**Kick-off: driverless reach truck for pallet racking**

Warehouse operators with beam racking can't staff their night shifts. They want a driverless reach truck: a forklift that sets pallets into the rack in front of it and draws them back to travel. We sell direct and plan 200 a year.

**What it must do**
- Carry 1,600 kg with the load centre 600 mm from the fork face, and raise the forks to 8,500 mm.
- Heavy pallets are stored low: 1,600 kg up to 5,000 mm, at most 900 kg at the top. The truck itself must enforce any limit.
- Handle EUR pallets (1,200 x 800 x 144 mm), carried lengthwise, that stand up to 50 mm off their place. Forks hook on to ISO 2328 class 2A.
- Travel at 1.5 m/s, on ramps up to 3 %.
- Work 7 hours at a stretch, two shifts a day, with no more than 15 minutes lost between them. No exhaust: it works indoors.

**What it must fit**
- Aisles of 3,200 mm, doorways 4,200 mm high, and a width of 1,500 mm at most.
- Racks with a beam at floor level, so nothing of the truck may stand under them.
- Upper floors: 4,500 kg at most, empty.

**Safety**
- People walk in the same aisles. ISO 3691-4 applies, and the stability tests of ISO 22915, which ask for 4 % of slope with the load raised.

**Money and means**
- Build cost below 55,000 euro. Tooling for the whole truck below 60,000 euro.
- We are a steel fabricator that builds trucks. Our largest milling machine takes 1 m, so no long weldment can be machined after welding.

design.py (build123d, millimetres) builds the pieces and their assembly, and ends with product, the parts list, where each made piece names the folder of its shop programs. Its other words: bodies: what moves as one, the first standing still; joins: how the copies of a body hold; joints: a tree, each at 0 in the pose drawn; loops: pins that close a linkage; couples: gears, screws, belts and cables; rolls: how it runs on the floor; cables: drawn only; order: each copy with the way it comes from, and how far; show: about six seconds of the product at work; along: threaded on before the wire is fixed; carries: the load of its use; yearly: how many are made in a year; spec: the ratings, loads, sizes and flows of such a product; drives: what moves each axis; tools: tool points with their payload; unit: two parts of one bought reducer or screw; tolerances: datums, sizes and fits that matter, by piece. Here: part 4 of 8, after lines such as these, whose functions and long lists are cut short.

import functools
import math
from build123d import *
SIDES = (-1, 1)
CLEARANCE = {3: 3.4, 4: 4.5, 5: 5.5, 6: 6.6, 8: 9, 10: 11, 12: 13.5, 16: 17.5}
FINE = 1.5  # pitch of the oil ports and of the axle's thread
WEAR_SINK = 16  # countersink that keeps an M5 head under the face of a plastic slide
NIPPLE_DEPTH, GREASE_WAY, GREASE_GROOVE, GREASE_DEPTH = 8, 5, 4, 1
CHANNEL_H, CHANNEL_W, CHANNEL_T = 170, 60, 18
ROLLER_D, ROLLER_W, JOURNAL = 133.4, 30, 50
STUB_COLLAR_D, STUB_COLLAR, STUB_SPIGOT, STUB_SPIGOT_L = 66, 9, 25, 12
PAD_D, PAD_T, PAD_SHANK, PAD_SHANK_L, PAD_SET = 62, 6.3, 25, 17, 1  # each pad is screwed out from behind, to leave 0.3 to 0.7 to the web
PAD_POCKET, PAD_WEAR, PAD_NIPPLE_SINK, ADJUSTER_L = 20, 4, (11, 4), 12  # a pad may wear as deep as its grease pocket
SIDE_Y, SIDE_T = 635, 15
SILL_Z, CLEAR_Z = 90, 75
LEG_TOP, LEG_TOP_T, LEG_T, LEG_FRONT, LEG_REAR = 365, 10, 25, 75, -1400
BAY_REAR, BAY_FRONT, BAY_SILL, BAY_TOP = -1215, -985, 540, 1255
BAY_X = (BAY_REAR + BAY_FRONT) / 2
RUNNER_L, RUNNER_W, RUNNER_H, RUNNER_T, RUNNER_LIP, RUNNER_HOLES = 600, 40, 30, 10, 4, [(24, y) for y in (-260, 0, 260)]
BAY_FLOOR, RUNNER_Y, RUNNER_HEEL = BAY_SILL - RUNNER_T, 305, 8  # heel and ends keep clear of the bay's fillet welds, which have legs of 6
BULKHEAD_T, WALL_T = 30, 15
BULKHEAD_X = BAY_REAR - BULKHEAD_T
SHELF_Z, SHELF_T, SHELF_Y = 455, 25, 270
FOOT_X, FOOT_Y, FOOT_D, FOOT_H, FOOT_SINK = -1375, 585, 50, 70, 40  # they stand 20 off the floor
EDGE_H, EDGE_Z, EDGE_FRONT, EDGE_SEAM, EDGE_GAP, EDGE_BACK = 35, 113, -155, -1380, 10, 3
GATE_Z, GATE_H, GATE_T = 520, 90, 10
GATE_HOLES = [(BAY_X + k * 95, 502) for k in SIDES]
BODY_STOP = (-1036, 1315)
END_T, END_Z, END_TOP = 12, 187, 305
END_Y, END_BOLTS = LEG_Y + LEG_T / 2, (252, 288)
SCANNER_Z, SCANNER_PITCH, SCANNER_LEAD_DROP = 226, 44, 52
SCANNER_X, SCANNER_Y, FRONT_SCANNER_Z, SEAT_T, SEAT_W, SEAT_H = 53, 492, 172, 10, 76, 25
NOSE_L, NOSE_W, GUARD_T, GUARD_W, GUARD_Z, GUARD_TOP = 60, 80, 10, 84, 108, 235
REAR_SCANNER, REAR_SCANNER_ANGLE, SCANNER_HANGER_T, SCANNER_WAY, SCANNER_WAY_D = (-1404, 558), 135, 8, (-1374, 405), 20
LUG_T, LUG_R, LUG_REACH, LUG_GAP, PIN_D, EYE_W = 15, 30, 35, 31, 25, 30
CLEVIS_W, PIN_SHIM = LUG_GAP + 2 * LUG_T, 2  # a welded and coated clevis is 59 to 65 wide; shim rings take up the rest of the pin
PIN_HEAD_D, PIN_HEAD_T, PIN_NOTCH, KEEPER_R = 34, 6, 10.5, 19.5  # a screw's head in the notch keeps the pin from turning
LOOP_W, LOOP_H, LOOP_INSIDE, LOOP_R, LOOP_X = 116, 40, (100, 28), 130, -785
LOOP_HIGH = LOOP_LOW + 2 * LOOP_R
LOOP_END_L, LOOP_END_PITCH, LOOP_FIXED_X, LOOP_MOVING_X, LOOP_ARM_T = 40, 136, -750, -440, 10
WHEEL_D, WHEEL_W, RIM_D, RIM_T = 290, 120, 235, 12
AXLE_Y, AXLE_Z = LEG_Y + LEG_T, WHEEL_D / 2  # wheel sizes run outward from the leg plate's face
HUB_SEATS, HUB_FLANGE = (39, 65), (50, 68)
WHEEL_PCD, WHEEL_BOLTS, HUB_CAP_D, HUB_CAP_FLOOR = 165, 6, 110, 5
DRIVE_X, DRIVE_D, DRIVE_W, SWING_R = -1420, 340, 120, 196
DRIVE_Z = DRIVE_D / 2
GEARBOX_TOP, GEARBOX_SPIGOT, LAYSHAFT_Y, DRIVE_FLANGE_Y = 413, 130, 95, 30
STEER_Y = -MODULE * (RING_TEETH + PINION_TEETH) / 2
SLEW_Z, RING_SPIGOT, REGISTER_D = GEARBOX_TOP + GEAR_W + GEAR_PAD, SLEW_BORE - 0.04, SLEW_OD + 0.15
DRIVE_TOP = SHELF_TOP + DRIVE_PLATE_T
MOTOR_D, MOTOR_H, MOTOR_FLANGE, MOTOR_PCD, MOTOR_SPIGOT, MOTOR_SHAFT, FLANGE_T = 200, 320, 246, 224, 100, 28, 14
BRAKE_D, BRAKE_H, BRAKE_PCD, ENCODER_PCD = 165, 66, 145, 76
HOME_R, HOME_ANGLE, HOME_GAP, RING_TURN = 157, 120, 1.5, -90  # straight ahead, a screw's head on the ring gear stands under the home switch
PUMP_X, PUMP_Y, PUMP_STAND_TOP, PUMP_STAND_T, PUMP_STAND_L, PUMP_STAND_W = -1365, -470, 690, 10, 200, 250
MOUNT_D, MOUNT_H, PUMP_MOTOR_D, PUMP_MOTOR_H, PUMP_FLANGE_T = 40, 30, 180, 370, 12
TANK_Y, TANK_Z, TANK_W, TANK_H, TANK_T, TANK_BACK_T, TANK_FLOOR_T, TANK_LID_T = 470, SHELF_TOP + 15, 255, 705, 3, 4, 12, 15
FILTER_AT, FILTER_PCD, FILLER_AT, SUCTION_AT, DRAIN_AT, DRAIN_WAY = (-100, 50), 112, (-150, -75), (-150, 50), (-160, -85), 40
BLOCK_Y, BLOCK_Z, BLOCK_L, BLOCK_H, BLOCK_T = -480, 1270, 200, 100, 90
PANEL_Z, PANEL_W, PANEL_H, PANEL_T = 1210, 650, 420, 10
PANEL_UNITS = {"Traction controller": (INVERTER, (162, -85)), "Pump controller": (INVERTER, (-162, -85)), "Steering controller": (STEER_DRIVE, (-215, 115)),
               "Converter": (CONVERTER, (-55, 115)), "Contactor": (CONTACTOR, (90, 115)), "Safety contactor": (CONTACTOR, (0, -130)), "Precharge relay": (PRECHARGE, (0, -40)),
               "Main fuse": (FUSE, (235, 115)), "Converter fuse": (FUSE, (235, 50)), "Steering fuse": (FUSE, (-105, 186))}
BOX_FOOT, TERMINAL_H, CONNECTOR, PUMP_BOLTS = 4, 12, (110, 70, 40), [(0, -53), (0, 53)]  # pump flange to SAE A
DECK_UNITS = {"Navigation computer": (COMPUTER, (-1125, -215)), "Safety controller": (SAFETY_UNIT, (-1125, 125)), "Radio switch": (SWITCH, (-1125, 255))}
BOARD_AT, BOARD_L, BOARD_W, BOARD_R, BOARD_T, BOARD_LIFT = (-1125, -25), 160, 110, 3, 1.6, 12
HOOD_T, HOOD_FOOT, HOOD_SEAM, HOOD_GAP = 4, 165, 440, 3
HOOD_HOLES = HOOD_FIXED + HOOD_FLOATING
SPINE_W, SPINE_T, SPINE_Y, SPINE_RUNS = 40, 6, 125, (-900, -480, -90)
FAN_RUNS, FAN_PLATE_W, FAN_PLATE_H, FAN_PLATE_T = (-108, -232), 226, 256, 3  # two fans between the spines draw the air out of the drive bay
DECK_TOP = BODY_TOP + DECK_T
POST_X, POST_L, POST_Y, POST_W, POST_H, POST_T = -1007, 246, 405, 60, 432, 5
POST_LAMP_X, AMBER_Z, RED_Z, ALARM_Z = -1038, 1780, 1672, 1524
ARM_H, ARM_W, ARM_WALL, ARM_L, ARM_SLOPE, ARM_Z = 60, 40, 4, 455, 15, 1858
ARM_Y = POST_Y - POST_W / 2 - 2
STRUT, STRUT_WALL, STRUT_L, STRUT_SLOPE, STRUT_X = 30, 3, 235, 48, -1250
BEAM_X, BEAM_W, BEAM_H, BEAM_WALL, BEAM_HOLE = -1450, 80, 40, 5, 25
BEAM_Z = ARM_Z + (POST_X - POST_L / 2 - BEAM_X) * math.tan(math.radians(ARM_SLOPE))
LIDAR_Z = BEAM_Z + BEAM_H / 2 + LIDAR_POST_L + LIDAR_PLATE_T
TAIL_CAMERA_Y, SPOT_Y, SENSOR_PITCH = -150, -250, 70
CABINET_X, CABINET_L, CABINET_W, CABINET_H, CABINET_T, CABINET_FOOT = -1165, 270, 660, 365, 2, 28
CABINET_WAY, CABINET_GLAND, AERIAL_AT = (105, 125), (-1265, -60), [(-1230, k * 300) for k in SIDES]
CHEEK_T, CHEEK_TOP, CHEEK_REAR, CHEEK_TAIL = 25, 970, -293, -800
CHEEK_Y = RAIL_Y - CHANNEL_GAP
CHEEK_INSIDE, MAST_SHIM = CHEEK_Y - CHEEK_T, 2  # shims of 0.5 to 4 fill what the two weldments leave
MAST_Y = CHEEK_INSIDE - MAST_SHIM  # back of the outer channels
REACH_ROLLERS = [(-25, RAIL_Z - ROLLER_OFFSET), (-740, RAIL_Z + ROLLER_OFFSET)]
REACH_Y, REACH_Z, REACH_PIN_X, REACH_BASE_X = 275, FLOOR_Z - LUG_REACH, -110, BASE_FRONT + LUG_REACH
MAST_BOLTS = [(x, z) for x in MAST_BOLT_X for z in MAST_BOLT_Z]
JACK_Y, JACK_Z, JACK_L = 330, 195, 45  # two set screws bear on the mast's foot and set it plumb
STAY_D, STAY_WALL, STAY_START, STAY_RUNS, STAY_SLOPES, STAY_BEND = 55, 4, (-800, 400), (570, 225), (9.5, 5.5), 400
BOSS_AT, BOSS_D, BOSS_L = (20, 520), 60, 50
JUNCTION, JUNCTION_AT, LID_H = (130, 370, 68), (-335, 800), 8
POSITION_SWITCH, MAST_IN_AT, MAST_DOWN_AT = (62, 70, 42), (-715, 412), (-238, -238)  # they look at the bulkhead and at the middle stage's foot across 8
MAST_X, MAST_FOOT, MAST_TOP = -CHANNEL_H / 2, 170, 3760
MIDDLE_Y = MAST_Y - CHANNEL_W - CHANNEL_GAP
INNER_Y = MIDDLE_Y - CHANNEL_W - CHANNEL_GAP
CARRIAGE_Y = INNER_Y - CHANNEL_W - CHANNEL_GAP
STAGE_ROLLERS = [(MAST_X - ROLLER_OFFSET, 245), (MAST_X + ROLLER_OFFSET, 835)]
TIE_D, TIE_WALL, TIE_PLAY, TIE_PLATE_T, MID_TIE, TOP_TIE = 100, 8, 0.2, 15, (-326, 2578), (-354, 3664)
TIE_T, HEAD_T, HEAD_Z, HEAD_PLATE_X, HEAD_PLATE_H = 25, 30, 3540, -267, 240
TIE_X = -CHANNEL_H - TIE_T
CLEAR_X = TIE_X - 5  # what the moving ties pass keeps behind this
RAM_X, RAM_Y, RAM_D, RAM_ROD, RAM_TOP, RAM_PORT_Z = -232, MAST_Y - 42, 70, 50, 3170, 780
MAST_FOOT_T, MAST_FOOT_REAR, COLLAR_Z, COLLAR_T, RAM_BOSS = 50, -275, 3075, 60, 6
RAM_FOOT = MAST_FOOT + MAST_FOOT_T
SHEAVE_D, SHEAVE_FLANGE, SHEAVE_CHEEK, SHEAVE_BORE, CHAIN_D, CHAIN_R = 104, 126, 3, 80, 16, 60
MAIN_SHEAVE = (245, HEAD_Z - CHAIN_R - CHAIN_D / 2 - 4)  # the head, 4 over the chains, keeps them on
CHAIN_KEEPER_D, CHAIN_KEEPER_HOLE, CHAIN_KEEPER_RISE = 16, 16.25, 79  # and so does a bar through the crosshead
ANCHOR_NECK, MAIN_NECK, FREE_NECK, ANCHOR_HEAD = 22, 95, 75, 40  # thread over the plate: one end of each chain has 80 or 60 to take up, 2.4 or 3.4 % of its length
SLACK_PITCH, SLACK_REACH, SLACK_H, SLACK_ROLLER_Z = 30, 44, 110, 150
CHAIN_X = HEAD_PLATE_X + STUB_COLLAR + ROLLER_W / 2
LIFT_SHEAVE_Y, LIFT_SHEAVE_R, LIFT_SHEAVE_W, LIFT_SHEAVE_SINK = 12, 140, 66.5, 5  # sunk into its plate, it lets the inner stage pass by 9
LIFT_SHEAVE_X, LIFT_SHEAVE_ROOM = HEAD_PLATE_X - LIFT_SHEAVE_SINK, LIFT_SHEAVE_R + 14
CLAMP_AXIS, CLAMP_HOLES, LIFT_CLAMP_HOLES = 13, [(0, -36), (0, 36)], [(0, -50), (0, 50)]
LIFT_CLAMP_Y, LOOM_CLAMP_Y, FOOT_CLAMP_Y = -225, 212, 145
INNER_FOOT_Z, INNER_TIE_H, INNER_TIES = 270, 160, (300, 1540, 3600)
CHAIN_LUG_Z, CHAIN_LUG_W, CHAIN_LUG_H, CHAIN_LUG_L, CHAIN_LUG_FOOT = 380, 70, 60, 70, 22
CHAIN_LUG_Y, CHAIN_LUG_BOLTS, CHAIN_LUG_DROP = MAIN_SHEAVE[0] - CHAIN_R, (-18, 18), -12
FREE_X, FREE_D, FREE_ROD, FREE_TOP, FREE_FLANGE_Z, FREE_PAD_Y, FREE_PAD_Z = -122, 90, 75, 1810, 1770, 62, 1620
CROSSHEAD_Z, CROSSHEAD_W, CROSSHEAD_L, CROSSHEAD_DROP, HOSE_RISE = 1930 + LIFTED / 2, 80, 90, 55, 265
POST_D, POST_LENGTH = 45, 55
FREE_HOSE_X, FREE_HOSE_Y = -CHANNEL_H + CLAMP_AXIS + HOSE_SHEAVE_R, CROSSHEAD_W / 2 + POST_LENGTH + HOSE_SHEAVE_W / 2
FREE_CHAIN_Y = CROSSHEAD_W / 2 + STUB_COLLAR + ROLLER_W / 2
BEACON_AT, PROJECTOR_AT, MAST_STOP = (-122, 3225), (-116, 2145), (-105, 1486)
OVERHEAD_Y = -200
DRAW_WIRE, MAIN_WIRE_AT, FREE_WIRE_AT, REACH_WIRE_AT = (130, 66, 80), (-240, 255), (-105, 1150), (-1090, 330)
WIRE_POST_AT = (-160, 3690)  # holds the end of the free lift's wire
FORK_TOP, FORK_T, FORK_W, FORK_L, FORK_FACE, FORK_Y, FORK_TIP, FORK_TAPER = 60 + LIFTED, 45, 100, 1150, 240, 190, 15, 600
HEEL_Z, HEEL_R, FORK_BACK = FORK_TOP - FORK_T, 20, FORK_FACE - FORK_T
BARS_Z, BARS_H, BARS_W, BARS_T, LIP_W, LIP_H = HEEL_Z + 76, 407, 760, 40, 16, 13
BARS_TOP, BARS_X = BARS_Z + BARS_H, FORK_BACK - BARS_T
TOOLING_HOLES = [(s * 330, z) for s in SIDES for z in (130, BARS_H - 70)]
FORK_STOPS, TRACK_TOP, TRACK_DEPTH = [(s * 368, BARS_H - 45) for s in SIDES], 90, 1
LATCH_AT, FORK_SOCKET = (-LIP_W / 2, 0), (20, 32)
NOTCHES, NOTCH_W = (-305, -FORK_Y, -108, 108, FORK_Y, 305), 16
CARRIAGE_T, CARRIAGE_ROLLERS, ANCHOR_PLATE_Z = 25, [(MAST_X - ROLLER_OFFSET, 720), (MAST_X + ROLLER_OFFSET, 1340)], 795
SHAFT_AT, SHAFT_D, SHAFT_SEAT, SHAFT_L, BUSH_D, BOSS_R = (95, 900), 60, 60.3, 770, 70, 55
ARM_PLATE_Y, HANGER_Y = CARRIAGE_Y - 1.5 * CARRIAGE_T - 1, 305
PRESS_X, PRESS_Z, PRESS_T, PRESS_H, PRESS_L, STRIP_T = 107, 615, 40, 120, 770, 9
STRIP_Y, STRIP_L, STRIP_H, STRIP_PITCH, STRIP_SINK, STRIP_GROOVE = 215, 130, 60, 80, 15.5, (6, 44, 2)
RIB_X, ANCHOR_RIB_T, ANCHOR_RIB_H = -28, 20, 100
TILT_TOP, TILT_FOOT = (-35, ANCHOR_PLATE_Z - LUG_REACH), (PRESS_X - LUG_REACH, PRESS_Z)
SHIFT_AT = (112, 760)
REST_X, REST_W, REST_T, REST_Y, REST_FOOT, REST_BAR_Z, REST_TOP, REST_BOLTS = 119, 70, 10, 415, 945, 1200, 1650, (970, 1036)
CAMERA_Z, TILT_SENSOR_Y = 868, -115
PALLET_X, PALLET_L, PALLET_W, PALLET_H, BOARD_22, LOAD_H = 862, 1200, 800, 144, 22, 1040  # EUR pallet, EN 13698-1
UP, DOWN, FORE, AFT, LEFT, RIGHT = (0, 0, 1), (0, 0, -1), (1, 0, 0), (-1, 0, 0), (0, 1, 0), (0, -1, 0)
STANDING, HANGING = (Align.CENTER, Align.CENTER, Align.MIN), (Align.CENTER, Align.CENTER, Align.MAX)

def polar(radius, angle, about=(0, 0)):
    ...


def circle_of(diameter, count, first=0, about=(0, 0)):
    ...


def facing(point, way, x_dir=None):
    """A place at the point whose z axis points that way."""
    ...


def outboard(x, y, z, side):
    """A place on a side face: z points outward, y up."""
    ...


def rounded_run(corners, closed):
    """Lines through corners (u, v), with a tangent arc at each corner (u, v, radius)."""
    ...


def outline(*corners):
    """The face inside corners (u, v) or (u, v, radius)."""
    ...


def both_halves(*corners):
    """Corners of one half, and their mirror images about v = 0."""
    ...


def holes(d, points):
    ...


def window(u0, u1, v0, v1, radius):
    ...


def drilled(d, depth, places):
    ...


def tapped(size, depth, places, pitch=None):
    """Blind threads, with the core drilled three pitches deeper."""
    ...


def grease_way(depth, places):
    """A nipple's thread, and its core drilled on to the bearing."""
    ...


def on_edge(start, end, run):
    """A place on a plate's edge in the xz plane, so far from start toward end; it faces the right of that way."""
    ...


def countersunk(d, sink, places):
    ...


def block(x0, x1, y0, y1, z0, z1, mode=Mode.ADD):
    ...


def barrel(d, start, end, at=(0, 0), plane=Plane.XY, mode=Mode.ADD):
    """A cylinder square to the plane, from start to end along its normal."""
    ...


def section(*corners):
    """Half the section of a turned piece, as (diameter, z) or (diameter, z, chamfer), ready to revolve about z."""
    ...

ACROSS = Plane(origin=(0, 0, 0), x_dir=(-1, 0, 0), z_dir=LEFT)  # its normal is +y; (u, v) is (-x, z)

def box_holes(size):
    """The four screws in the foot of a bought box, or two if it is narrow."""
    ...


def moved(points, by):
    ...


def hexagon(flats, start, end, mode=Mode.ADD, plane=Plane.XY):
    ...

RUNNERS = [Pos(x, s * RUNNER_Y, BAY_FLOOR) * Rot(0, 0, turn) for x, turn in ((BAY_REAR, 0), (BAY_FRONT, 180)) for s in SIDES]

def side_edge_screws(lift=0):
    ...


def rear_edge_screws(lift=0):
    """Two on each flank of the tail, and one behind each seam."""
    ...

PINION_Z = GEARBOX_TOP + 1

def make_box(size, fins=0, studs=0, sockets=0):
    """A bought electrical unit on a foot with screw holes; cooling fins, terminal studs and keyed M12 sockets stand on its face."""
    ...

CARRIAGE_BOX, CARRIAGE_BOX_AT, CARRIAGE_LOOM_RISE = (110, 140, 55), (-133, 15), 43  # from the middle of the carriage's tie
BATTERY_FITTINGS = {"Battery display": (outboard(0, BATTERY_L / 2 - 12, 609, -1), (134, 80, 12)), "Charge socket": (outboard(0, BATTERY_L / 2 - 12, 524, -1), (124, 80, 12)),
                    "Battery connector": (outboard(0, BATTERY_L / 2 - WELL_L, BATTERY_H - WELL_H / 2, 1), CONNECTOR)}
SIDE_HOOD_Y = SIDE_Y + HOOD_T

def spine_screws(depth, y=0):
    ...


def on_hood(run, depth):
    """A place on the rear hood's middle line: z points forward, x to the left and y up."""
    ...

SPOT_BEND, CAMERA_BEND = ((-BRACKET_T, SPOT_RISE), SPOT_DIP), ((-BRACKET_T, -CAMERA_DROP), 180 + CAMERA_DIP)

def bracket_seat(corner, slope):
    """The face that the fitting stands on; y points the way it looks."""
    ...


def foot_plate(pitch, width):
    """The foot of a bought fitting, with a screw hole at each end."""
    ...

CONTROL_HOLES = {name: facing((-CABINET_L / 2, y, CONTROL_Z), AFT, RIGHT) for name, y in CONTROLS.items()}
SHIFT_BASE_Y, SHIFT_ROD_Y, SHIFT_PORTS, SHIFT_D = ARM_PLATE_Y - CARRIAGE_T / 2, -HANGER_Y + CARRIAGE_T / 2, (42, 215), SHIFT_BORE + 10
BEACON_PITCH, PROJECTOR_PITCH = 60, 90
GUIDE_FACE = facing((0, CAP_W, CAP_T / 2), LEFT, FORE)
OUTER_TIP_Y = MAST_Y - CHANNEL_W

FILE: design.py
def make_mast_foot():
    with BuildPart() as plate:
        with BuildSketch():
            add(outline(*both_halves((MAST_FOOT_REAR, MAST_Y - 2, 10), (-CHANNEL_H, MAST_Y - 2), (-CHANNEL_H, OUTER_TIP_Y + 2), (CLEAR_X, OUTER_TIP_Y + 2, 10))))
            holes(25, [(RAM_X, s * RAM_Y) for s in SIDES])
        extrude(amount=MAST_FOOT_T)
        for size, middle in ((DRAW_WIRE, MAIN_WIRE_AT), (POSITION_SWITCH, MAST_DOWN_AT)):
            tapped(5, 12, [Pos(v + middle[0], u + middle[1], MAST_FOOT_T) for u, v in box_holes(size)])
    return plate.part


OUTER_ANCHOR_Y, MIDDLE_FOOT_Y = MAIN_SHEAVE[0] + CHAIN_R, MIDDLE_Y - 30


def make_ram_collar():
    """It is welded all round to the channel's rear flange, in a bevel, and takes the chain's fixed end."""
    switch_y = OUTER_ANCHOR_Y - SLACK_REACH
    with BuildPart() as plate:
        with BuildSketch():
            add(outline((-CHANNEL_H, OUTER_TIP_Y + 4), (-CHANNEL_H, MAST_Y - 4), (-184, MAST_Y - 4, 6), (-184, MAST_Y + 24, 20), (-294, MAST_Y + 24, 40), (-294, 330, 30),
                        (-266, switch_y - 16, 12), (CLEAR_X, switch_y - 16, 15), (CLEAR_X, MIDDLE_FOOT_Y + 5, 8), (-CHANNEL_H - 6, MIDDLE_FOOT_Y + 5, 8), (-CHANNEL_H - 6, MIDDLE_Y + 2)))
            holes(RAM_D + 3, [(RAM_X, RAM_Y)])
            with Locations((RAM_X, RAM_Y)):
                RectangleRounded(30, RAM_D + 2 * RAM_BOSS + 6, 3, mode=Mode.SUBTRACT)  # lets the ram's ports through
            holes(CLEARANCE[16], [(CHAIN_X, OUTER_ANCHOR_Y)])
        extrude(amount=COLLAR_T / 2, both=True)
        tapped(5, 12, [facing((*p, k * COLLAR_T / 2), (0, 0, k)) for k in SIDES for p in circle_of(SLACK_PITCH, 2, 0, (CHAIN_X, switch_y))])  # either face may be the top
    return plate.part


def make_middle_foot():
    with BuildPart() as bar:
        block(0, TIE_T, -MIDDLE_FOOT_Y, MIDDLE_FOOT_Y, 0, INNER_FOOT_Z - MAST_FOOT - 12)
    return bar.part


def make_middle_head():
    tip, notch = MIDDLE_Y - CHANNEL_W + 2, LIFT_SHEAVE_Y + LIFT_SHEAVE_R + 5  # the hose sheave stands up through the notch
    with BuildPart() as plate:
        with BuildSketch():
            add(outline(*both_halves((HEAD_PLATE_X - TIE_T, MAST_Y - 8, 30), (-CHANNEL_H - 8, MAST_Y - 8, 20), (-CHANNEL_H - 8, MIDDLE_Y - 2), (-CHANNEL_H, MIDDLE_Y - 2), (-CHANNEL_H, tip), (CLEAR_X - 2, tip, 10),
                                     (CLEAR_X - 2, notch, 10), (LIFT_SHEAVE_X - 2, notch, 8))))
            holes(CLEARANCE[16], [(RAM_X, s * RAM_Y) for s in SIDES])
        extrude(amount=HEAD_T)
    return plate.part


def make_sheave_plate():
    with BuildPart() as plate:
        with BuildSketch(Plane.YZ):
            add(outline((-340, HEAD_Z), (-340, HEAD_Z - 150, 30), (-280, HEAD_Z - HEAD_PLATE_H, 30), (280, HEAD_Z - HEAD_PLATE_H, 30), (340, HEAD_Z - 150, 30), (340, HEAD_Z)))
            holes(STUB_SPIGOT, [(s * MAIN_SHEAVE[0], MAIN_SHEAVE[1]) for s in SIDES])
            holes(16, [(LIFT_SHEAVE_Y, MAIN_SHEAVE[1])])
        extrude(amount=TIE_T)
        block(TIE_T - LIFT_SHEAVE_SINK, TIE_T, LIFT_SHEAVE_Y - LIFT_SHEAVE_ROOM, LIFT_SHEAVE_Y + LIFT_SHEAVE_ROOM, HEAD_Z - HEAD_PLATE_H, HEAD_Z, Mode.SUBTRACT)
    return plate.part


def make_inner_foot():
    with BuildPart() as plate:
        with BuildSketch():
            add(outline(*both_halves((TIE_X, INNER_Y - 12), (-CHANNEL_H, INNER_Y - 12), (-CHANNEL_H, 70, 20), (FREE_X + 44, 42, 25))))
            holes(CLEARANCE[16], [(FREE_X, 0)])
        extrude(amount=HEAD_T)
    return plate.part


def inner_tie(*patterns):
    with BuildPart() as plate:
        with BuildSketch(Plane.YZ):
            Rectangle(2 * INNER_Y - 24, INNER_TIE_H, align=(Align.CENTER, Align.MIN))
            for size, points in patterns:
                holes(size, points)
        extrude(amount=TIE_T)
    return plate.part


def make_lower_tie():
    with BuildPart() as tie:
        add(inner_tie((CLEARANCE[16], [(s * CHAIN_LUG_Y + y, CHAIN_LUG_Z + CHAIN_LUG_DROP - INNER_TIES[0]) for s in SIDES for y in CHAIN_LUG_BOLTS])))
        tapped(6, 12, [Pos(TIE_T / 2, FOOT_CLAMP_Y + y, INNER_TIE_H) for _, y in CLAMP_HOLES])
    return tie.part


def make_ram_tie():
    level = FREE_PAD_Z - INNER_TIES[1]
    return inner_tie((10, [(s * FREE_PAD_Y, level) for s in SIDES]), (6, [(FREE_HOSE_Y + y, level) for _, y in CLAMP_HOLES]))


def make_upper_tie():
    return inner_tie((6, moved([WIRE_POST_AT], (0, -INNER_TIES[2]))))


def make_wire_post():
    """The draw wire's eye hangs in the groove at its end."""
    reach = FREE_WIRE_AT[0] + CHANNEL_H
    with BuildPart() as post:
        revolve(section((0, -10), (6, -10, 0.6), (6, reach - 1), (4, reach - 1), (4, reach + 1), (10, reach + 1), (10, reach + 4, 1), (0, reach + 4)), Axis.Z)
        hexagon(10, 0, reach - 1)
    return post.part


def make_chain_lug():
    """Its foot lies on x = 0; the anchor's nuts bear on the arm."""
    reach, half = CHAIN_X - TIE_X, CHAIN_LUG_H / 2
    with BuildPart() as lug:
        extrude(Plane.XZ * outline((0, -half), (0, half), (-CHAIN_LUG_L, half), (-CHAIN_LUG_L, half - TIE_T), (-CHAIN_LUG_FOOT, half - TIE_T), (-CHAIN_LUG_FOOT, -half)), CHAIN_LUG_W / 2, both=True)
        drilled(CLEARANCE[16], TIE_T, [Pos(reach, 0, half)])
        drilled(16, CHAIN_LUG_FOOT, [facing((0, y, CHAIN_LUG_DROP), FORE) for y in CHAIN_LUG_BOLTS])
    return lug.part


def make_sheave_post():
    with BuildPart() as post:
        revolve(section((0, -STUB_SPIGOT_L), (STUB_SPIGOT - 0.2, -STUB_SPIGOT_L, 1), (STUB_SPIGOT - 0.2, 0), (POST_D, 0), (POST_D, POST_LENGTH, 1), (0, POST_LENGTH)), Axis.Z)
        tapped(16, 26, [Pos(0, 0, POST_LENGTH)])
    return post.part


def make_crosshead():
    half, x = CROSSHEAD_L / 2, FREE_HOSE_X - FREE_X
    with BuildPart() as head:
        extrude(Plane.XZ * outline((-half, -CROSSHEAD_DROP), (half, -CROSSHEAD_DROP), (half, 50, 60), (x + 32, HOSE_RISE - 30, 60), (x + 32, HOSE_RISE + 32, 25), (x - 32, HOSE_RISE + 32, 25),
                                   (-half, 40, 60)), CROSSHEAD_W / 2, both=True)
        drilled(STUB_SPIGOT, CROSSHEAD_W, [outboard(u, CROSSHEAD_W / 2, z, 1) for u, z in ((0, 0), (x, HOSE_RISE))])
        drilled(CHAIN_KEEPER_HOLE, CROSSHEAD_W, [outboard(0, CROSSHEAD_W / 2, CHAIN_KEEPER_RISE, 1)])
        tapped(24, 30, [facing((0, 0, -CROSSHEAD_DROP), DOWN)], FINE)
    return head.part


def make_chain_keeper():
    with BuildPart() as bar:
        barrel(CHAIN_KEEPER_D, -FREE_CHAIN_Y - 20, FREE_CHAIN_Y + 20, plane=Plane.XZ)
    return bar.part

def make_beacon_base():
    """Its foot is screwed to the mast; y is up."""
    with BuildPart() as base:
        with Locations((0, -22)):
            add(extrude(foot_plate(BEACON_PITCH, 24), BOX_FOOT, mode=Mode.PRIVATE))
        block(-20, 20, -12, 0, 0, 60)
        barrel(104, 0, 22, (0, 56), ACROSS)
    return base.part


def make_beacon_dome():
    with BuildPart() as dome:
        barrel(98, 22, 130, (0, 56), ACROSS)
        fillet(dome.edges().group_by(Axis.Y)[-1], 25)
    return dome.part


def make_line_projector():
    with BuildPart() as lamp:
        extrude(Rot(0, 0, 90) * foot_plate(PROJECTOR_PITCH, 24), BOX_FOOT)
        block(-42, 42, -36, 36, 0, 60)
        chamfer(lamp.edges().filter_by(Axis.X).group_by(Axis.Z)[-1].sort_by(Axis.Y)[0], 22)
    return lamp.part


def make_overhead_bracket():
    with BuildPart() as plate:
        with BuildSketch():
            add(outline(*both_halves((-190, 50, 12), (40, 50, 12))))
            holes(5, moved(circle_of(SENSOR_PITCH, 2, 90), (-140, 0)))
            holes(20, [(-75, 0)])
        extrude(amount=8)
    return plate.part


# ---------------------------------------------------------------- fork carriage, tilt frame, forks


SIDE_NIPPLE = on_edge((SHAFT_AT[0] + BOSS_R, SHAFT_AT[1] + 50), (75, SHAFT_AT[1] + 110), 32)
HANGER_NIPPLE = on_edge((85, SHAFT_AT[1] + 70), (SHAFT_AT[0] - BOSS_R, SHAFT_AT[1] + 40), 24)
PAD_NIPPLES = [facing((0, s * STRIP_Y, 0), AFT) for s in SIDES]
BUSH_WAY = 49  # from a nipple into its bush's seat


def make_carriage_side():
    x, z = SHAFT_AT
    with BuildPart() as plate:
        with BuildSketch(Plane.XZ):
            add(outline((-140, 682, 25), (60, 682, 25), (75, z - 75, 40), (x + BOSS_R, z - 50, 45), (x + BOSS_R, z + 50, 45), (75, z + 110, 60), (60, 1270, 60), (0, 1378, 25), (-140, 1378, 25)))
            holes(BUSH_D, [SHAFT_AT])
            holes(STUB_SPIGOT, CARRIAGE_ROLLERS)
            holes(5, moved([(v, u) for u, v in box_holes(DRAW_WIRE)], FREE_WIRE_AT))
        extrude(amount=CARRIAGE_T / 2, both=True)
        grease_way(BUSH_WAY, [SIDE_NIPPLE])
    return plate.part


CARRIAGE_INSIDE = CARRIAGE_Y - CARRIAGE_T
CARRIAGE_TIE_X, CARRIAGE_TIE_Z, SELECTOR = 10, 1160, (150, 100, 50)


def make_anchor_plate():
    with BuildPart() as plate:
        with BuildSketch():
            add(outline(*both_halves((-115, 110), (-115, CARRIAGE_INSIDE), (30, CARRIAGE_INSIDE))))
            window(-130, -72, -48, 48, 20)
            window(-130, -90, -110, 110, 8)
            holes(CLEARANCE[16], [(FREE_X + CHAIN_R, s * FREE_CHAIN_Y) for s in SIDES])
            for s in SIDES:
                holes(5, circle_of(SLACK_PITCH, 2, 0, (FREE_X + CHAIN_R, s * (FREE_CHAIN_Y + SLACK_REACH))))
        extrude(amount=TIE_T)
    return plate.part


def make_anchor_rib():
    """Stiffens the anchor plate over the tilt cylinder, which pushes with 68 kN."""
    with BuildPart() as bar:
        Box(ANCHOR_RIB_T, 2 * CARRIAGE_INSIDE, ANCHOR_RIB_H, align=STANDING)
    return bar.part


def make_carriage_tie():
    with BuildPart() as plate:
        with BuildSketch(Plane.YZ):
            Rectangle(2 * CARRIAGE_INSIDE, 170)
            holes(5, box_holes(SELECTOR) + moved(box_holes(CARRIAGE_BOX), CARRIAGE_BOX_AT))
        extrude(amount=20)
    return plate.part


# Underneath, from the right: the coil's socket and four work ports; then the two inlets on the left
FORK_PORTS = [facing((24 * k, -SELECTOR[1] / 2, 20), RIGHT) for k in range(2, -3, -1)] + [facing((16 - SELECTOR[0] / 2, y, 27), AFT) for y in (-20, 0)]


def make_fork_valve():
    with BuildPart() as valve:
        add(make_box(SELECTOR))
        for k, place in enumerate(FORK_PORTS):
            barrel(16 if k else 13, 0, TERMINAL_H, plane=Plane(place))
    return valve.part


BUSH_BORE, BUSH_PRESS = SHAFT_D + 0.4, BUSH_D + 0.09  # the bore closes by about 0.1 as it is pressed in
BUSH_GROOVE, BUSH_HOLE = ((CARRIAGE_T - GREASE_GROOVE) / 2, (CARRIAGE_T + GREASE_GROOVE) / 2), 3


def make_pivot_bush():
    """Grease runs round its outer groove, and through two holes to the inner one."""
    (low, high), outer, inner = BUSH_GROOVE, BUSH_D - 2 * GREASE_DEPTH, SHAFT_D + 2 * GREASE_DEPTH
    with BuildPart() as bush:
        revolve(section((BUSH_BORE, 0, 0.5), (BUSH_PRESS, 0, 0.8), (BUSH_PRESS, low), (outer, low), (outer, high), (BUSH_PRESS, high), (BUSH_PRESS, CARRIAGE_T, 0.8),
                        (BUSH_BORE, CARRIAGE_T, 0.5), (BUSH_BORE, high), (inner, high), (inner, low), (BUSH_BORE, low)), Axis.Z)
        barrel(BUSH_HOLE, -BUSH_D, BUSH_D, (0, CARRIAGE_T / 2), Plane.XZ, Mode.SUBTRACT)
    return bush.part


def make_fork_shaft():
    """Along z. A pin in the hole in its end turns it until its threads, which face +y, lie under the screws."""
    half = SHAFT_L / 2
    with BuildPart() as shaft:
        revolve(section((0, -half), (SHAFT_D, -half, 3), (SHAFT_D, half, 3), (0, half)), Axis.Z)
        tapped(12, 30, [facing((0, SHAFT_D / 2, s * ARM_PLATE_Y), LEFT) for s in SIDES])
        drilled(8, 15, [Pos(0, 18, half)])
    return shaft.part


def make_tilt_arm():
    x, z = SHAFT_AT
    with BuildPart() as arm:
        with BuildSketch(Plane.XZ):
            add(outline((70, PRESS_Z - 30, 10), (PRESS_X, PRESS_Z - 30), (PRESS_X, PRESS_Z + PRESS_H / 2), (x + 45, PRESS_Z + PRESS_H / 2), (x + 50, z + 50, 35), (x - 50, z + 50, 35), (x - 50, z - 50, 40)))
            holes(SHAFT_SEAT, [SHAFT_AT])
        extrude(amount=CARRIAGE_T / 2, both=True)
        drilled(CLEARANCE[12], 30, [Pos(x, 0, z + 50)])
    return arm.part


def tilt_arm_with(hole):
    with BuildPart() as arm:
        add(make_tilt_arm())
        drilled(hole, CARRIAGE_T, [outboard(SHIFT_AT[0], CARRIAGE_T / 2, SHIFT_AT[1], 1)])
    return arm.part


def make_right_tilt_arm():
    with BuildPart() as arm:
        add(tilt_arm_with(30))
        block(SHIFT_AT[0], BARS_X, -CARRIAGE_T, CARRIAGE_T, SHIFT_AT[1] - 15, SHIFT_AT[1] + 15, Mode.SUBTRACT)  # the shift cylinder's rod passes
    return arm.part


def make_left_tilt_arm():
    return tilt_arm_with(CLEARANCE[12])


def make_pressure_bar():
    with BuildPart() as bar:
        block(0, PRESS_T, -PRESS_L / 2, PRESS_L / 2, -PRESS_H / 2, PRESS_H / 2)
        tapped(6, 16, [facing((PRESS_T, s * STRIP_Y + k * STRIP_PITCH / 2, 0), FORE) for s in SIDES for k in SIDES])
        tapped(5, 14, [Pos(PRESS_T / 2, TILT_SENSOR_Y + u, PRESS_H / 2) for u, _ in box_holes(TILT_SENSOR)])
        grease_way(PRESS_T, PAD_NIPPLES)
    return bar.part


TILT_SENSOR = (80, 34, 30)


def make_slide_pad():
    with BuildPart() as pad:
        with BuildSketch():
            Rectangle(STRIP_L, STRIP_H)
        extrude(amount=STRIP_T)
        countersunk(6, STRIP_SINK, [Pos(*p, STRIP_T) for p in circle_of(STRIP_PITCH, 2)])
        with BuildSketch(Plane.XY.offset(STRIP_T)):  # spreads the grease across the track
            SlotOverall(STRIP_GROOVE[1], STRIP_GROOVE[0], rotation=90)
        extrude(amount=-STRIP_GROOVE[2], mode=Mode.SUBTRACT)
        barrel(GREASE_WAY, 0, STRIP_T, mode=Mode.SUBTRACT)
    return pad.part


def fork_plate_blank():
    with BuildSketch(Plane.YZ) as blank:
        with Locations((0, BARS_H / 2)):
            RectangleRounded(BARS_W, BARS_H, 5)
        window(-265, 265, 105, BARS_H - 120, 30)
    return blank.sketch.face()


def make_fork_plate():
    with BuildPart() as plate:
        extrude(fork_plate_blank(), BARS_T, dir=FORE)
        with BuildSketch(Plane.YZ):
            with Locations(*[(y, BARS_H) for y in NOTCHES]):
                SlotOverall(2 * LIP_H, NOTCH_W, rotation=90)
        extrude(amount=BARS_T, mode=Mode.SUBTRACT)
        tapped(5, 12, [facing((0, k * SENSOR_PITCH / 2, CAMERA_Z - BARS_Z), AFT) for k in SIDES])
        drilled(CLEARANCE[10], BARS_T, [facing((0, *p), AFT) for p in TOOLING_HOLES])  # it is bolted down by these for milling
        tapped(12, 25, [facing((BARS_T, *p), FORE) for p in FORK_STOPS])  # a screw's head at each end keeps the forks on
        block(0, TRACK_DEPTH, -BARS_W, BARS_W, 0, TRACK_TOP, Mode.SUBTRACT)  # the pads' track, milled and left bare
        for z in (0, BARS_H - LIP_H):
            block(0, BARS_T - LIP_W, -BARS_W, BARS_W, z, z + LIP_H, Mode.SUBTRACT)
    return plate.part


def make_shift_hanger():
    x, z = SHAFT_AT
    slot_top = PRESS_Z + PRESS_H / 2 + 3
    with BuildPart() as plate:
        with BuildSketch(Plane.XZ):
            add(outline((75, BARS_Z, 12), (PRESS_X - 2, BARS_Z, 4), (PRESS_X - 2, slot_top, 3), (BARS_X, slot_top), (BARS_X, 1070, 10), (95, 1070, 15), (85, z + 70, 30), (x - BOSS_R, z + 40, 40), (x - BOSS_R, z - 45, 40), (75, z - 110, 60)))
            holes(BUSH_D, [SHAFT_AT])
            holes(CLEARANCE[12], [SHIFT_AT])
            holes(12, [(REST_X, z) for z in REST_BOLTS])
        extrude(amount=CARRIAGE_T / 2, both=True)
        grease_way(BUSH_WAY, [HANGER_NIPPLE])
    return plate.part


def make_pallet_camera():
    """It hangs in the fork plate's window from a foot on the plate's back; z points aft."""
    with BuildPart() as camera:
        extrude(foot_plate(SENSOR_PITCH, 24), BOX_FOOT)
        block(-25, 25, -40, 0, 0, BOX_FOOT)
        block(-55, 55, -85, -25, -34, BOX_FOOT)
        for x in (-30, 0, 30):
            barrel(20, -34, -31, (x, -55), mode=Mode.SUBTRACT)
    return camera.part


REST_LEG_Y = HANGER_Y + CARRIAGE_T / 2 + REST_T / 2


def backrest_corners():
    """The middle line of the hoop, as (y, z)."""
    half = [(REST_LEG_Y, REST_FOOT), (REST_LEG_Y, 1085, 35), (REST_Y, 1165, 35), (REST_Y, REST_TOP - REST_T / 2, 45)]
    return [(-c[0], *c[1:]) for c in half] + half[::-1]


def make_backrest_hoop():
    with BuildPart() as hoop:
        with BuildSketch(Plane.XY.offset(REST_FOOT)):
            with Locations((0, -REST_LEG_Y)):
                Rectangle(REST_W, REST_T)
        sweep(path=Plane.YZ * rounded_run(backrest_corners(), False))
        drilled(CLEARANCE[12], REST_T, [outboard(0, REST_LEG_Y + REST_T / 2, z, s) for s in SIDES for z in REST_BOLTS])
    return hoop.part


def make_backrest_bar():
    with BuildPart() as bar:
        Box(REST_W - 10, 2 * REST_Y - REST_T, REST_T, align=HANGING)
    return bar.part


def make_backrest_slat():
    with BuildPart() as slat:
        Box(40, 8, REST_TOP - REST_T - REST_BAR_Z, align=STANDING)
    return slat.part


def make_fork():
    """From the heel's corner. Its hooks are those of ISO 2328 class 2A; the lead of the sensor in its tip runs inside it to a socket on top."""
    tip, low, high = FORK_T + FORK_L, BARS_Z - HEEL_Z, BARS_TOP - HEEL_Z
    play = 2
    hook, lip = -BARS_T + play, -LIP_W - play
    with BuildPart() as fork:
        profile = outline((0, 0, HEEL_R + 20), (tip - FORK_TAPER, 0), (tip, FORK_T - FORK_TIP, 4), (tip, FORK_T, 4), (FORK_T, FORK_T, HEEL_R), (FORK_T, high + 35, 15), (hook, high + 35, 12),
                          (hook, high - LIP_H + play), (lip, high - LIP_H + play), (lip, high), (0, high), (0, low - play), (lip, low - play), (lip, low + LIP_H - play), (hook, low + LIP_H - play), (hook, low - 22, 8), (0, low - 30))
        with BuildSketch(Plane.XZ):
            add(profile)
            holes(5, [(x, z) for x in (lip, 0) for z in (low - play + 2.5, high - 2.5)])  # reliefs at the lips
        extrude(amount=FORK_W / 2, both=True)
        drilled(16, 35, [Pos(*LATCH_AT, high + 35)])
        barrel(13, high + 35, high + 35 + TERMINAL_H, FORK_SOCKET)
        block(tip - 3, tip, -15, 15, FORK_T - 11, FORK_T - 4, Mode.SUBTRACT)  # the sensor's window
    return fork.part


def make_fork_latch():
    """Its sprung pin stands in a notch of the fork plate, and is lifted by the knob; drawn as one."""
    with BuildPart() as latch:
        revolve(section((0, -45), (12, -45, 1), (12, -20), (16, -20), (16, 0), (10, 8), (10, 14), (28, 14), (28, 26, 3), (0, 26)), Axis.Z)
        hexagon(19, 0, 8)
    return latch.part


def make_pallet():
    deck, stringers = PALLET_H - BOARD_22, ((-350, 100), (0, 145), (350, 100))
    with BuildPart() as pallet:
        for y, width in ((-327.5, 145), (-164, 100), (0, 145), (164, 100), (327.5, 145)):
            block(-PALLET_L / 2, PALLET_L / 2, y - width / 2, y + width / 2, deck, PALLET_H)
        for y, width in stringers:
            block(-PALLET_L / 2, PALLET_L / 2, y - width / 2, y + width / 2, 0, BOARD_22)
        for x in (-527.5, 0, 527.5):
            block(x - 72.5, x + 72.5, -PALLET_W / 2, PALLET_W / 2, deck - BOARD_22, deck)
            for y, width in stringers:
                block(x - 72.5, x + 72.5, y - width / 2, y + width / 2, BOARD_22, deck - BOARD_22)
    return pallet.part


def make_cartons():
    """Three layers, laid crosswise, with corner guards and straps."""
    layer, length, width = LOAD_H / 3, PALLET_L - 10, PALLET_W - 10
    with BuildPart() as load:
        Box(length - 16, width - 16, LOAD_H - 2, align=STANDING)
        for k, count in enumerate((3, 2, 3)):
            with Locations((0, 0, k * layer)):
                with GridLocations(length / count, width / 2, count, 2):
                    Box(length / count - 6, width / 2 - 6, layer - 5, align=STANDING)
            with Locations((0, 0, (k + 0.55) * layer)):
                Box(length, width, 18)
        with GridLocations(length - 66, width - 66, 2, 2):
            Box(64, 64, LOAD_H, align=STANDING)
    return load.part


# ---------------------------------------------------------------- where the copies lie


def pair(x, y, z):
    return [Pos(x, s * y, z) for s in SIDES]


def outward(x, y, z):
    return [outboard(x, y, z, s) for s in SIDES]


def on(places, points=((0, 0),), z=0):
    return [place * Pos(*point, z) for place in places for point in points]


def turned_over(x, y, z):
    """A flat piece drawn for the left side, and the same piece turned over for the right."""
    return [Pos(x, -y, z) * Rot(180, 0, 0), Pos(x, y, z)]


def lug_pair(x, y, z, way):
    return [facing((x, y + s * (LUG_GAP + LUG_T) / 2, z), LEFT, way) for s in SIDES]


def sloping(x, y, z, angle):
    """Its z axis rises at that angle from +x."""
    (u, w), (p, q) = polar(1, angle), polar(1, angle + (90 if angle < 90 else -90))
    return facing((x, y, z), (u, 0, w), (p, 0, q))


FLIP = Rot(180, 0, 0)
AXLES = outward(0, AXLE_Y, AXLE_Z)
TAPER_BEARINGS = [place for axle in AXLES for place in (axle * Pos(0, 0, HUB_SEATS[0]) * FLIP, axle * Pos(0, 0, HUB_SEATS[1]))]
LOAD_RIMS = on(AXLES, z=HUB_FLANGE[1])
RAIL_ENDS = [(x, way, s) for x, way in ((LEG_REAR, -1), (LEG_FRONT, 1)) for s in SIDES]
SCANNERS = [facing((REAR_SCANNER[0], s * REAR_SCANNER[1], SCANNER_Z), (*polar(1, s * REAR_SCANNER_ANGLE), 0), (*polar(1, s * REAR_SCANNER_ANGLE + 90), 0)) for s in SIDES]
SCANNERS += [facing((SCANNER_X, s * SCANNER_Y, FRONT_SCANNER_Z), FORE, LEFT) for s in SIDES]
SIDE_EDGES, REAR_EDGE_PLACE = turned_over(0, 0, EDGE_Z), Pos(0, 0, EDGE_Z)
LOOP_ENDS = [Pos(LOOP_FIXED_X, 0, CLEAR_Z), Pos(LOOP_MOVING_X, 0, LOOP_HIGH - LOOP_H / 2)]
FEET = [facing((FOOT_X, s * FOOT_Y, SILL_Z), DOWN) for s in SIDES]
PINNED = [(REACH_BASE_X, REACH_Y, REACH_Z, FORE), (REACH_PIN_X, REACH_Y, REACH_Z, DOWN), (TILT_TOP[0], 0, TILT_TOP[1], DOWN), (TILT_FOOT[0], 0, TILT_FOOT[1], AFT)]
PINS = [facing((x, y - CLEVIS_W / 2, z), LEFT, way) for x, y, z, way in PINNED]

STEERING_AXIS = Pos(DRIVE_X, 0, 0)
RING_GEAR = Pos(DRIVE_X, 0, GEARBOX_TOP) * Rot(0, 0, RING_TURN)
DRIVE_FACE = Pos(DRIVE_X, 0, DRIVE_TOP)
SLEWING, BRAKE = Pos(DRIVE_X, 0, SLEW_Z), DRIVE_FACE * Pos(0, 0, MOTOR_H)
ENCODER, STEERING_MOTOR = BRAKE * Pos(0, 0, BRAKE_H), DRIVE_FACE * Pos(0, STEER_Y, 0)
PINION_FOOT = facing((DRIVE_X, STEER_Y, PINION_Z), DOWN)
DRIVE_RIM = facing((DRIVE_X, DRIVE_FLANGE_Y, DRIVE_Z), RIGHT, FORE)
PUMP = Pos(PUMP_X, PUMP_Y, PUMP_STAND_TOP + MOUNT_H)
TANK = Pos(BULKHEAD_X - TANK_BACK_T, TANK_Y, TANK_Z)
SPOUT = TANK * outboard(SUCTION_AT[0], TANK_W / 2, SUCTION_AT[1] + TANK_FLOOR_T, -1)
FANS = [on_hood(run, SPINE_T + FAN_PLATE_T) for run in FAN_RUNS]
VALVE_BLOCK = Pos(BULKHEAD_X, BLOCK_Y, BLOCK_Z)
PANEL_X = BULKHEAD_X - PANEL_T
UNITS = {name: (size, facing((PANEL_X, u, PANEL_Z + v), AFT, RIGHT)) for name, (size, (u, v)) in PANEL_UNITS.items()}
UNITS |= {name: (size, Pos(*middle, DECK_TOP)) for name, (size, middle) in DECK_UNITS.items()}
UNITS |= {"Junction box": (JUNCTION, facing((CHEEK_REAR, *JUNCTION_AT), AFT, RIGHT)), "Fork valve": (SELECTOR, facing((CARRIAGE_TIE_X, 0, CARRIAGE_TIE_Z), AFT, RIGHT)),
          "Inclinometer": (TILT_SENSOR, facing((PRESS_X + PRESS_T / 2, TILT_SENSOR_Y, PRESS_Z + PRESS_H / 2), UP, LEFT)),
          "Reach encoder": (DRAW_WIRE, facing((*REACH_WIRE_AT, BAY_FLOOR - WALL_T), DOWN, FORE)), "Main lift encoder": (DRAW_WIRE, facing((*MAIN_WIRE_AT, RAM_FOOT), UP, LEFT)),
          "Free lift encoder": (DRAW_WIRE, facing((FREE_WIRE_AT[0], -CARRIAGE_INSIDE, FREE_WIRE_AT[1]), LEFT, UP)),
          "Carriage box": (CARRIAGE_BOX, facing((CARRIAGE_TIE_X, CARRIAGE_BOX_AT[0], CARRIAGE_TIE_Z + CARRIAGE_BOX_AT[1]), AFT, RIGHT)),
          "Mast in switch": (POSITION_SWITCH, facing((MAST_IN_AT[0], -CHEEK_INSIDE, MAST_IN_AT[1]), LEFT, FORE)), "Mast down switch": (POSITION_SWITCH, facing((*MAST_DOWN_AT, RAM_FOOT), UP, LEFT))}
INVERTERS = ("Traction controller", "Pump controller")
BATTERY = Pos(BAY_X, 0, BAY_SILL)
UNITS |= {name: (size, BATTERY * place) for name, (place, size) in BATTERY_FITTINGS.items()}
BATTERY_PLUG = UNITS["Battery connector"][1] * Pos(0, 0, CONNECTOR[2] - TERMINAL_H)
FACES = {  # fins, studs and sockets
    "Traction controller": (0, 5, 3), "Pump controller": (0, 5, 3), "Steering controller": (0, 2, 2), "Converter": (5, 0, 4), "Contactor": (0, 2, 1), "Safety contactor": (0, 2, 1),
    "Precharge relay": (0, 2, 1), "Main fuse": (0, 2, 0), "Converter fuse": (0, 2, 0), "Steering fuse": (0, 2, 0),
    "Navigation computer": (11, 0, 6), "Safety controller": (0, 0, 28), "Radio switch": (0, 0, 5), "Battery connector": (0, 2, 1), "Inclinometer": (0, 0, 1),
    "Reach encoder": (0, 0, 1), "Main lift encoder": (0, 0, 1), "Free lift encoder": (0, 0, 1), "Mast in switch": (0, 0, 1), "Mast down switch": (0, 0, 1),
}

POST_REAR = POST_X - POST_L / 2
FRAME_ARMS = [sloping(POST_REAR, s * ARM_Y, ARM_Z, 180 - ARM_SLOPE) for s in SIDES]
STRUTS = [sloping(STRUT_X, s * (POST_Y + STRUT / 2), DECK_TOP, STRUT_SLOPE) for s in SIDES]
LIDAR = Pos(BEAM_X, 0, LIDAR_Z)
SPOT_BRACKET, CAMERA_BRACKET = (Pos(BEAM_X - BEAM_W / 2, y, BEAM_Z) for y in (SPOT_Y, TAIL_CAMERA_Y))
SPOT_LAMP, TAIL_CAMERA = SPOT_BRACKET * bracket_seat(*SPOT_BEND), CAMERA_BRACKET * bracket_seat(*CAMERA_BEND)
CABINET, CABINET_TOP = Pos(CABINET_X, 0, DECK_TOP), DECK_TOP + CABINET_H
AERIALS = [Pos(*p, CABINET_TOP) for p in AERIAL_AT]
CONTROL_PLACES = {name: CABINET * place for name, place in CONTROL_HOLES.items()}
BOARD = Pos(*BOARD_AT, DECK_TOP + BOARD_LIFT)
AMBER_LAMPS, RED_LAMPS = outward(POST_LAMP_X, POST_Y, AMBER_Z), outward(POST_LAMP_X, POST_Y, RED_Z)
ALARMS = outward(POST_LAMP_X, POST_Y, ALARM_Z)
BODY_STOPS, MAST_STOPS = outward(BODY_STOP[0], SIDE_Y, BODY_STOP[1]), outward(MAST_STOP[0], MAST_Y, MAST_STOP[1])
BEACONS, PROJECTORS = outward(BEACON_AT[0], MAST_Y, BEACON_AT[1]), outward(PROJECTOR_AT[0], MAST_Y, PROJECTOR_AT[1])
OVERHEAD_PLATE = Pos(TOP_TIE[0], OVERHEAD_Y, TOP_TIE[1] + TIE_D / 2)
OVERHEAD_CAMERA = OVERHEAD_PLATE * facing((-140, 0, 8), UP, LEFT)

# Four rollers each for the reach carriage, the middle and the inner stage and the fork carriage; then the four chain sheaves
ROLLER_STUBS = [p for y, axes in ((CHEEK_Y, REACH_ROLLERS), (MIDDLE_Y, STAGE_ROLLERS), (INNER_Y, STAGE_ROLLERS), (CARRIAGE_Y, CARRIAGE_ROLLERS)) for x, z in axes for p in outward(x, y, z)]
SHEAVE_STUBS = [facing((HEAD_PLATE_X, s * MAIN_SHEAVE[0], MAIN_SHEAVE[1]), FORE) for s in SIDES] + outward(FREE_X, CROSSHEAD_W / 2, CROSSHEAD_Z)
ROLLERS, SHEAVES = on(ROLLER_STUBS, z=STUB_COLLAR), on(SHEAVE_STUBS, z=STUB_COLLAR)
THRUST_PADS = [place * FLIP for place in on(ROLLERS, z=ROLLER_W + PAD_SET)]
PAD_ADJUSTERS = [pad * Pos(0, 0, PAD_SHANK_L + k * ADJUSTER_L) for pad in THRUST_PADS for k in (1, 2)]  # the second locks the first
SHEAVE_WASHERS = on(SHEAVES, z=ROLLER_W)
SHEAVE_POST = outboard(FREE_HOSE_X, CROSSHEAD_W / 2, CROSSHEAD_Z + HOSE_RISE, 1)
HOSE_PINS = [facing((LIFT_SHEAVE_X, LIFT_SHEAVE_Y, MAIN_SHEAVE[1]), FORE), SHEAVE_POST * Pos(0, 0, POST_LENGTH)]
# Under the bulkhead, for the four hoses and for the loom; then the two on the inner stage
CLAMPS = [facing((BULKHEAD_X + BULKHEAD_T / 2, y, SHELF_Z), DOWN, FORE) for y in (LIFT_CLAMP_Y, LOOM_CLAMP_Y)]
CLAMPS += [facing((-CHANNEL_H, FREE_HOSE_Y, FREE_PAD_Z), FORE, DOWN), Pos(TIE_X + TIE_T / 2, FOOT_CLAMP_Y, INNER_TIES[0] + INNER_TIE_H)]
ANCHOR_NAMES = 2 * ["Long chain anchor"] + 4 * ["Chain anchor"] + 2 * ["Carriage chain anchor"]
ANCHOR_GRIPS, ANCHOR_NECKS = 2 * [COLLAR_T] + 6 * [TIE_T], 2 * [MAIN_NECK] + 4 * [ANCHOR_NECK] + 2 * [FREE_NECK]
ANCHORS = pair(CHAIN_X, OUTER_ANCHOR_Y, COLLAR_Z + COLLAR_T) + pair(CHAIN_X, CHAIN_LUG_Y, CHAIN_LUG_Z + CHAIN_LUG_H / 2)
ANCHORS += pair(FREE_X - CHAIN_R, FREE_CHAIN_Y, FREE_FLANGE_Z) + pair(FREE_X + CHAIN_R, FREE_CHAIN_Y, ANCHOR_PLATE_Z + TIE_T)
UNDER_ANCHORS = [place * Pos(0, 0, -grip) * FLIP for place, grip in zip(ANCHORS, ANCHOR_GRIPS)]
SLACK_SWITCHES = [ANCHORS[k] * Rot(0, 0, turn) * Pos(0, -SLACK_REACH) for k, turn in ((0, 180), (1, 0), (6, 0), (7, 180))]  # one on each chain
STAGE_CAPS = [Pos(MAST_X, s * y, MAST_TOP) * Rot(0, 0, 90 + 90 * s) for y in (MAST_Y, MIDDLE_Y, INNER_Y) for s in SIDES]
GUIDE_PADS = [place * GUIDE_FACE for place in STAGE_CAPS[:4]]
JACK_NUTS = [facing((CHEEK_REAR, s * JACK_Y, JACK_Z), AFT) for s in SIDES]
MAIN_RAMS = [Pos(RAM_X, s * RAM_Y, RAM_FOOT) * Rot(0, 0, 90 - 90 * s) for s in SIDES]
REACH_CYLINDER = Pos(REACH_BASE_X, REACH_Y, REACH_Z)
TILT_SLOPE = math.degrees(math.atan2(TILT_TOP[1] - TILT_FOOT[1], TILT_FOOT[0] - TILT_TOP[0]))
TILT_CYLINDER = Pos(TILT_TOP[0], 0, TILT_TOP[1]) * Rot(0, TILT_SLOPE, 0)
SHIFT_CYLINDER = facing((SHIFT_AT[0], SHIFT_BASE_Y, SHIFT_AT[1]), RIGHT, FORE)
SLIDE_PADS = [facing((PRESS_X + PRESS_T, s * STRIP_Y, PRESS_Z), FORE, LEFT) for s in SIDES]
NIPPLES = [place * SIDE_NIPPLE for place in pair(0, CARRIAGE_Y - CARRIAGE_T / 2, 0)] + [place * HANGER_NIPPLE for place in pair(0, HANGER_Y, 0)]
NIPPLES += [Pos(PRESS_X, 0, PRESS_Z) * place for place in PAD_NIPPLES]
FORKS = pair(FORK_BACK, FORK_Y, HEEL_Z)
FORK_TOPS = on(FORKS, z=BARS_TOP - HEEL_Z + 35)
PALLET_CAMERA = facing((BARS_X, 0, CAMERA_Z), AFT, RIGHT)
STAY_CAPS = outward(BOSS_AT[0], CHEEK_Y, BOSS_AT[1])
PALLET_Z = FORK_TOP - PALLET_H + 2 * BOARD_22


def through_sides(points, y):
    return [outboard(x, y, z, s) for s in SIDES for x, z in points]


def from_aft(x, points, middle=(0, 0)):
    return [facing((x, y, z), AFT) for y, z in moved(points, middle)]

def two_screws(places, pitch, first=0):
    return on(places, circle_of(pitch, 2, first), BOX_FOOT)


def sunk(places, points, top, sink, d):
    """Countersunk screws, whose heads lie under a face that wears."""
    return on(places, points, top - (sink - 2.24 * d) / 2)


HOOD_SLEEVES = through_sides(HOOD_HOLES, SIDE_HOOD_Y + 0.1) + [p for s in SIDES for p in spine_screws(-HOOD_T - 0.1, s * SPINE_Y)]
MAST_WASHERS = through_sides(MAST_BOLTS, CHEEK_Y)
STAY_ENDS = [sloping(STAY_START[0], s * (CHEEK_Y + STAY_D / 2), STAY_START[1], 180 + STAY_SLOPES[0]) for s in SIDES]
CAP, BUTTON, SUNK, GRUB, HEX = "ISO4762", "ISO7380", "ISO10642", "ISO4026", "ISO4017"
SCREWS = {  # standard, size, length, places
    "Wheel screw": (CAP, 12, 30, on([*LOAD_RIMS, DRIVE_RIM], circle_of(WHEEL_PCD, WHEEL_BOLTS), RIM_T)),
    "Rail end screw": (CAP, 10, 30, [facing((LEG_REAR - END_T, s * END_Y, z), AFT) for s in SIDES for z in END_BOLTS]),
    "Nose screw": (CAP, 10, 80, [facing((LEG_FRONT + NOSE_L, s * END_Y, z), FORE) for s in SIDES for z in END_BOLTS]),
    "Scanner screw": (CAP, 6, 16, on(SCANNERS, circle_of(SCANNER_PITCH, 2), 8)),
    "Keeper screw": (CAP, 6, 12, [pin * facing((-KEEPER_R, 0, 0), DOWN) for pin in PINS]),
    "Foot screw": (CAP, 12, 55, on(FEET, z=FOOT_H - FOOT_SINK)),
    "Gate screw": (BUTTON, 10, 25, through_sides(GATE_HOLES, SIDE_Y + GATE_T)),
    "Edge screw": (BUTTON, 5, 12, [edge * p for edge in SIDE_EDGES for p in side_edge_screws(EDGE_BACK)] + [REAR_EDGE_PLACE * p for p in rear_edge_screws(EDGE_BACK)]),
    "Runner screw": (SUNK, 5, 20, sunk(RUNNERS, RUNNER_HOLES, RUNNER_T, WEAR_SINK, 5)),
    "Energy chain screw": (BUTTON, 6, 10, two_screws(LOOP_ENDS, LOOP_END_PITCH, 90)),
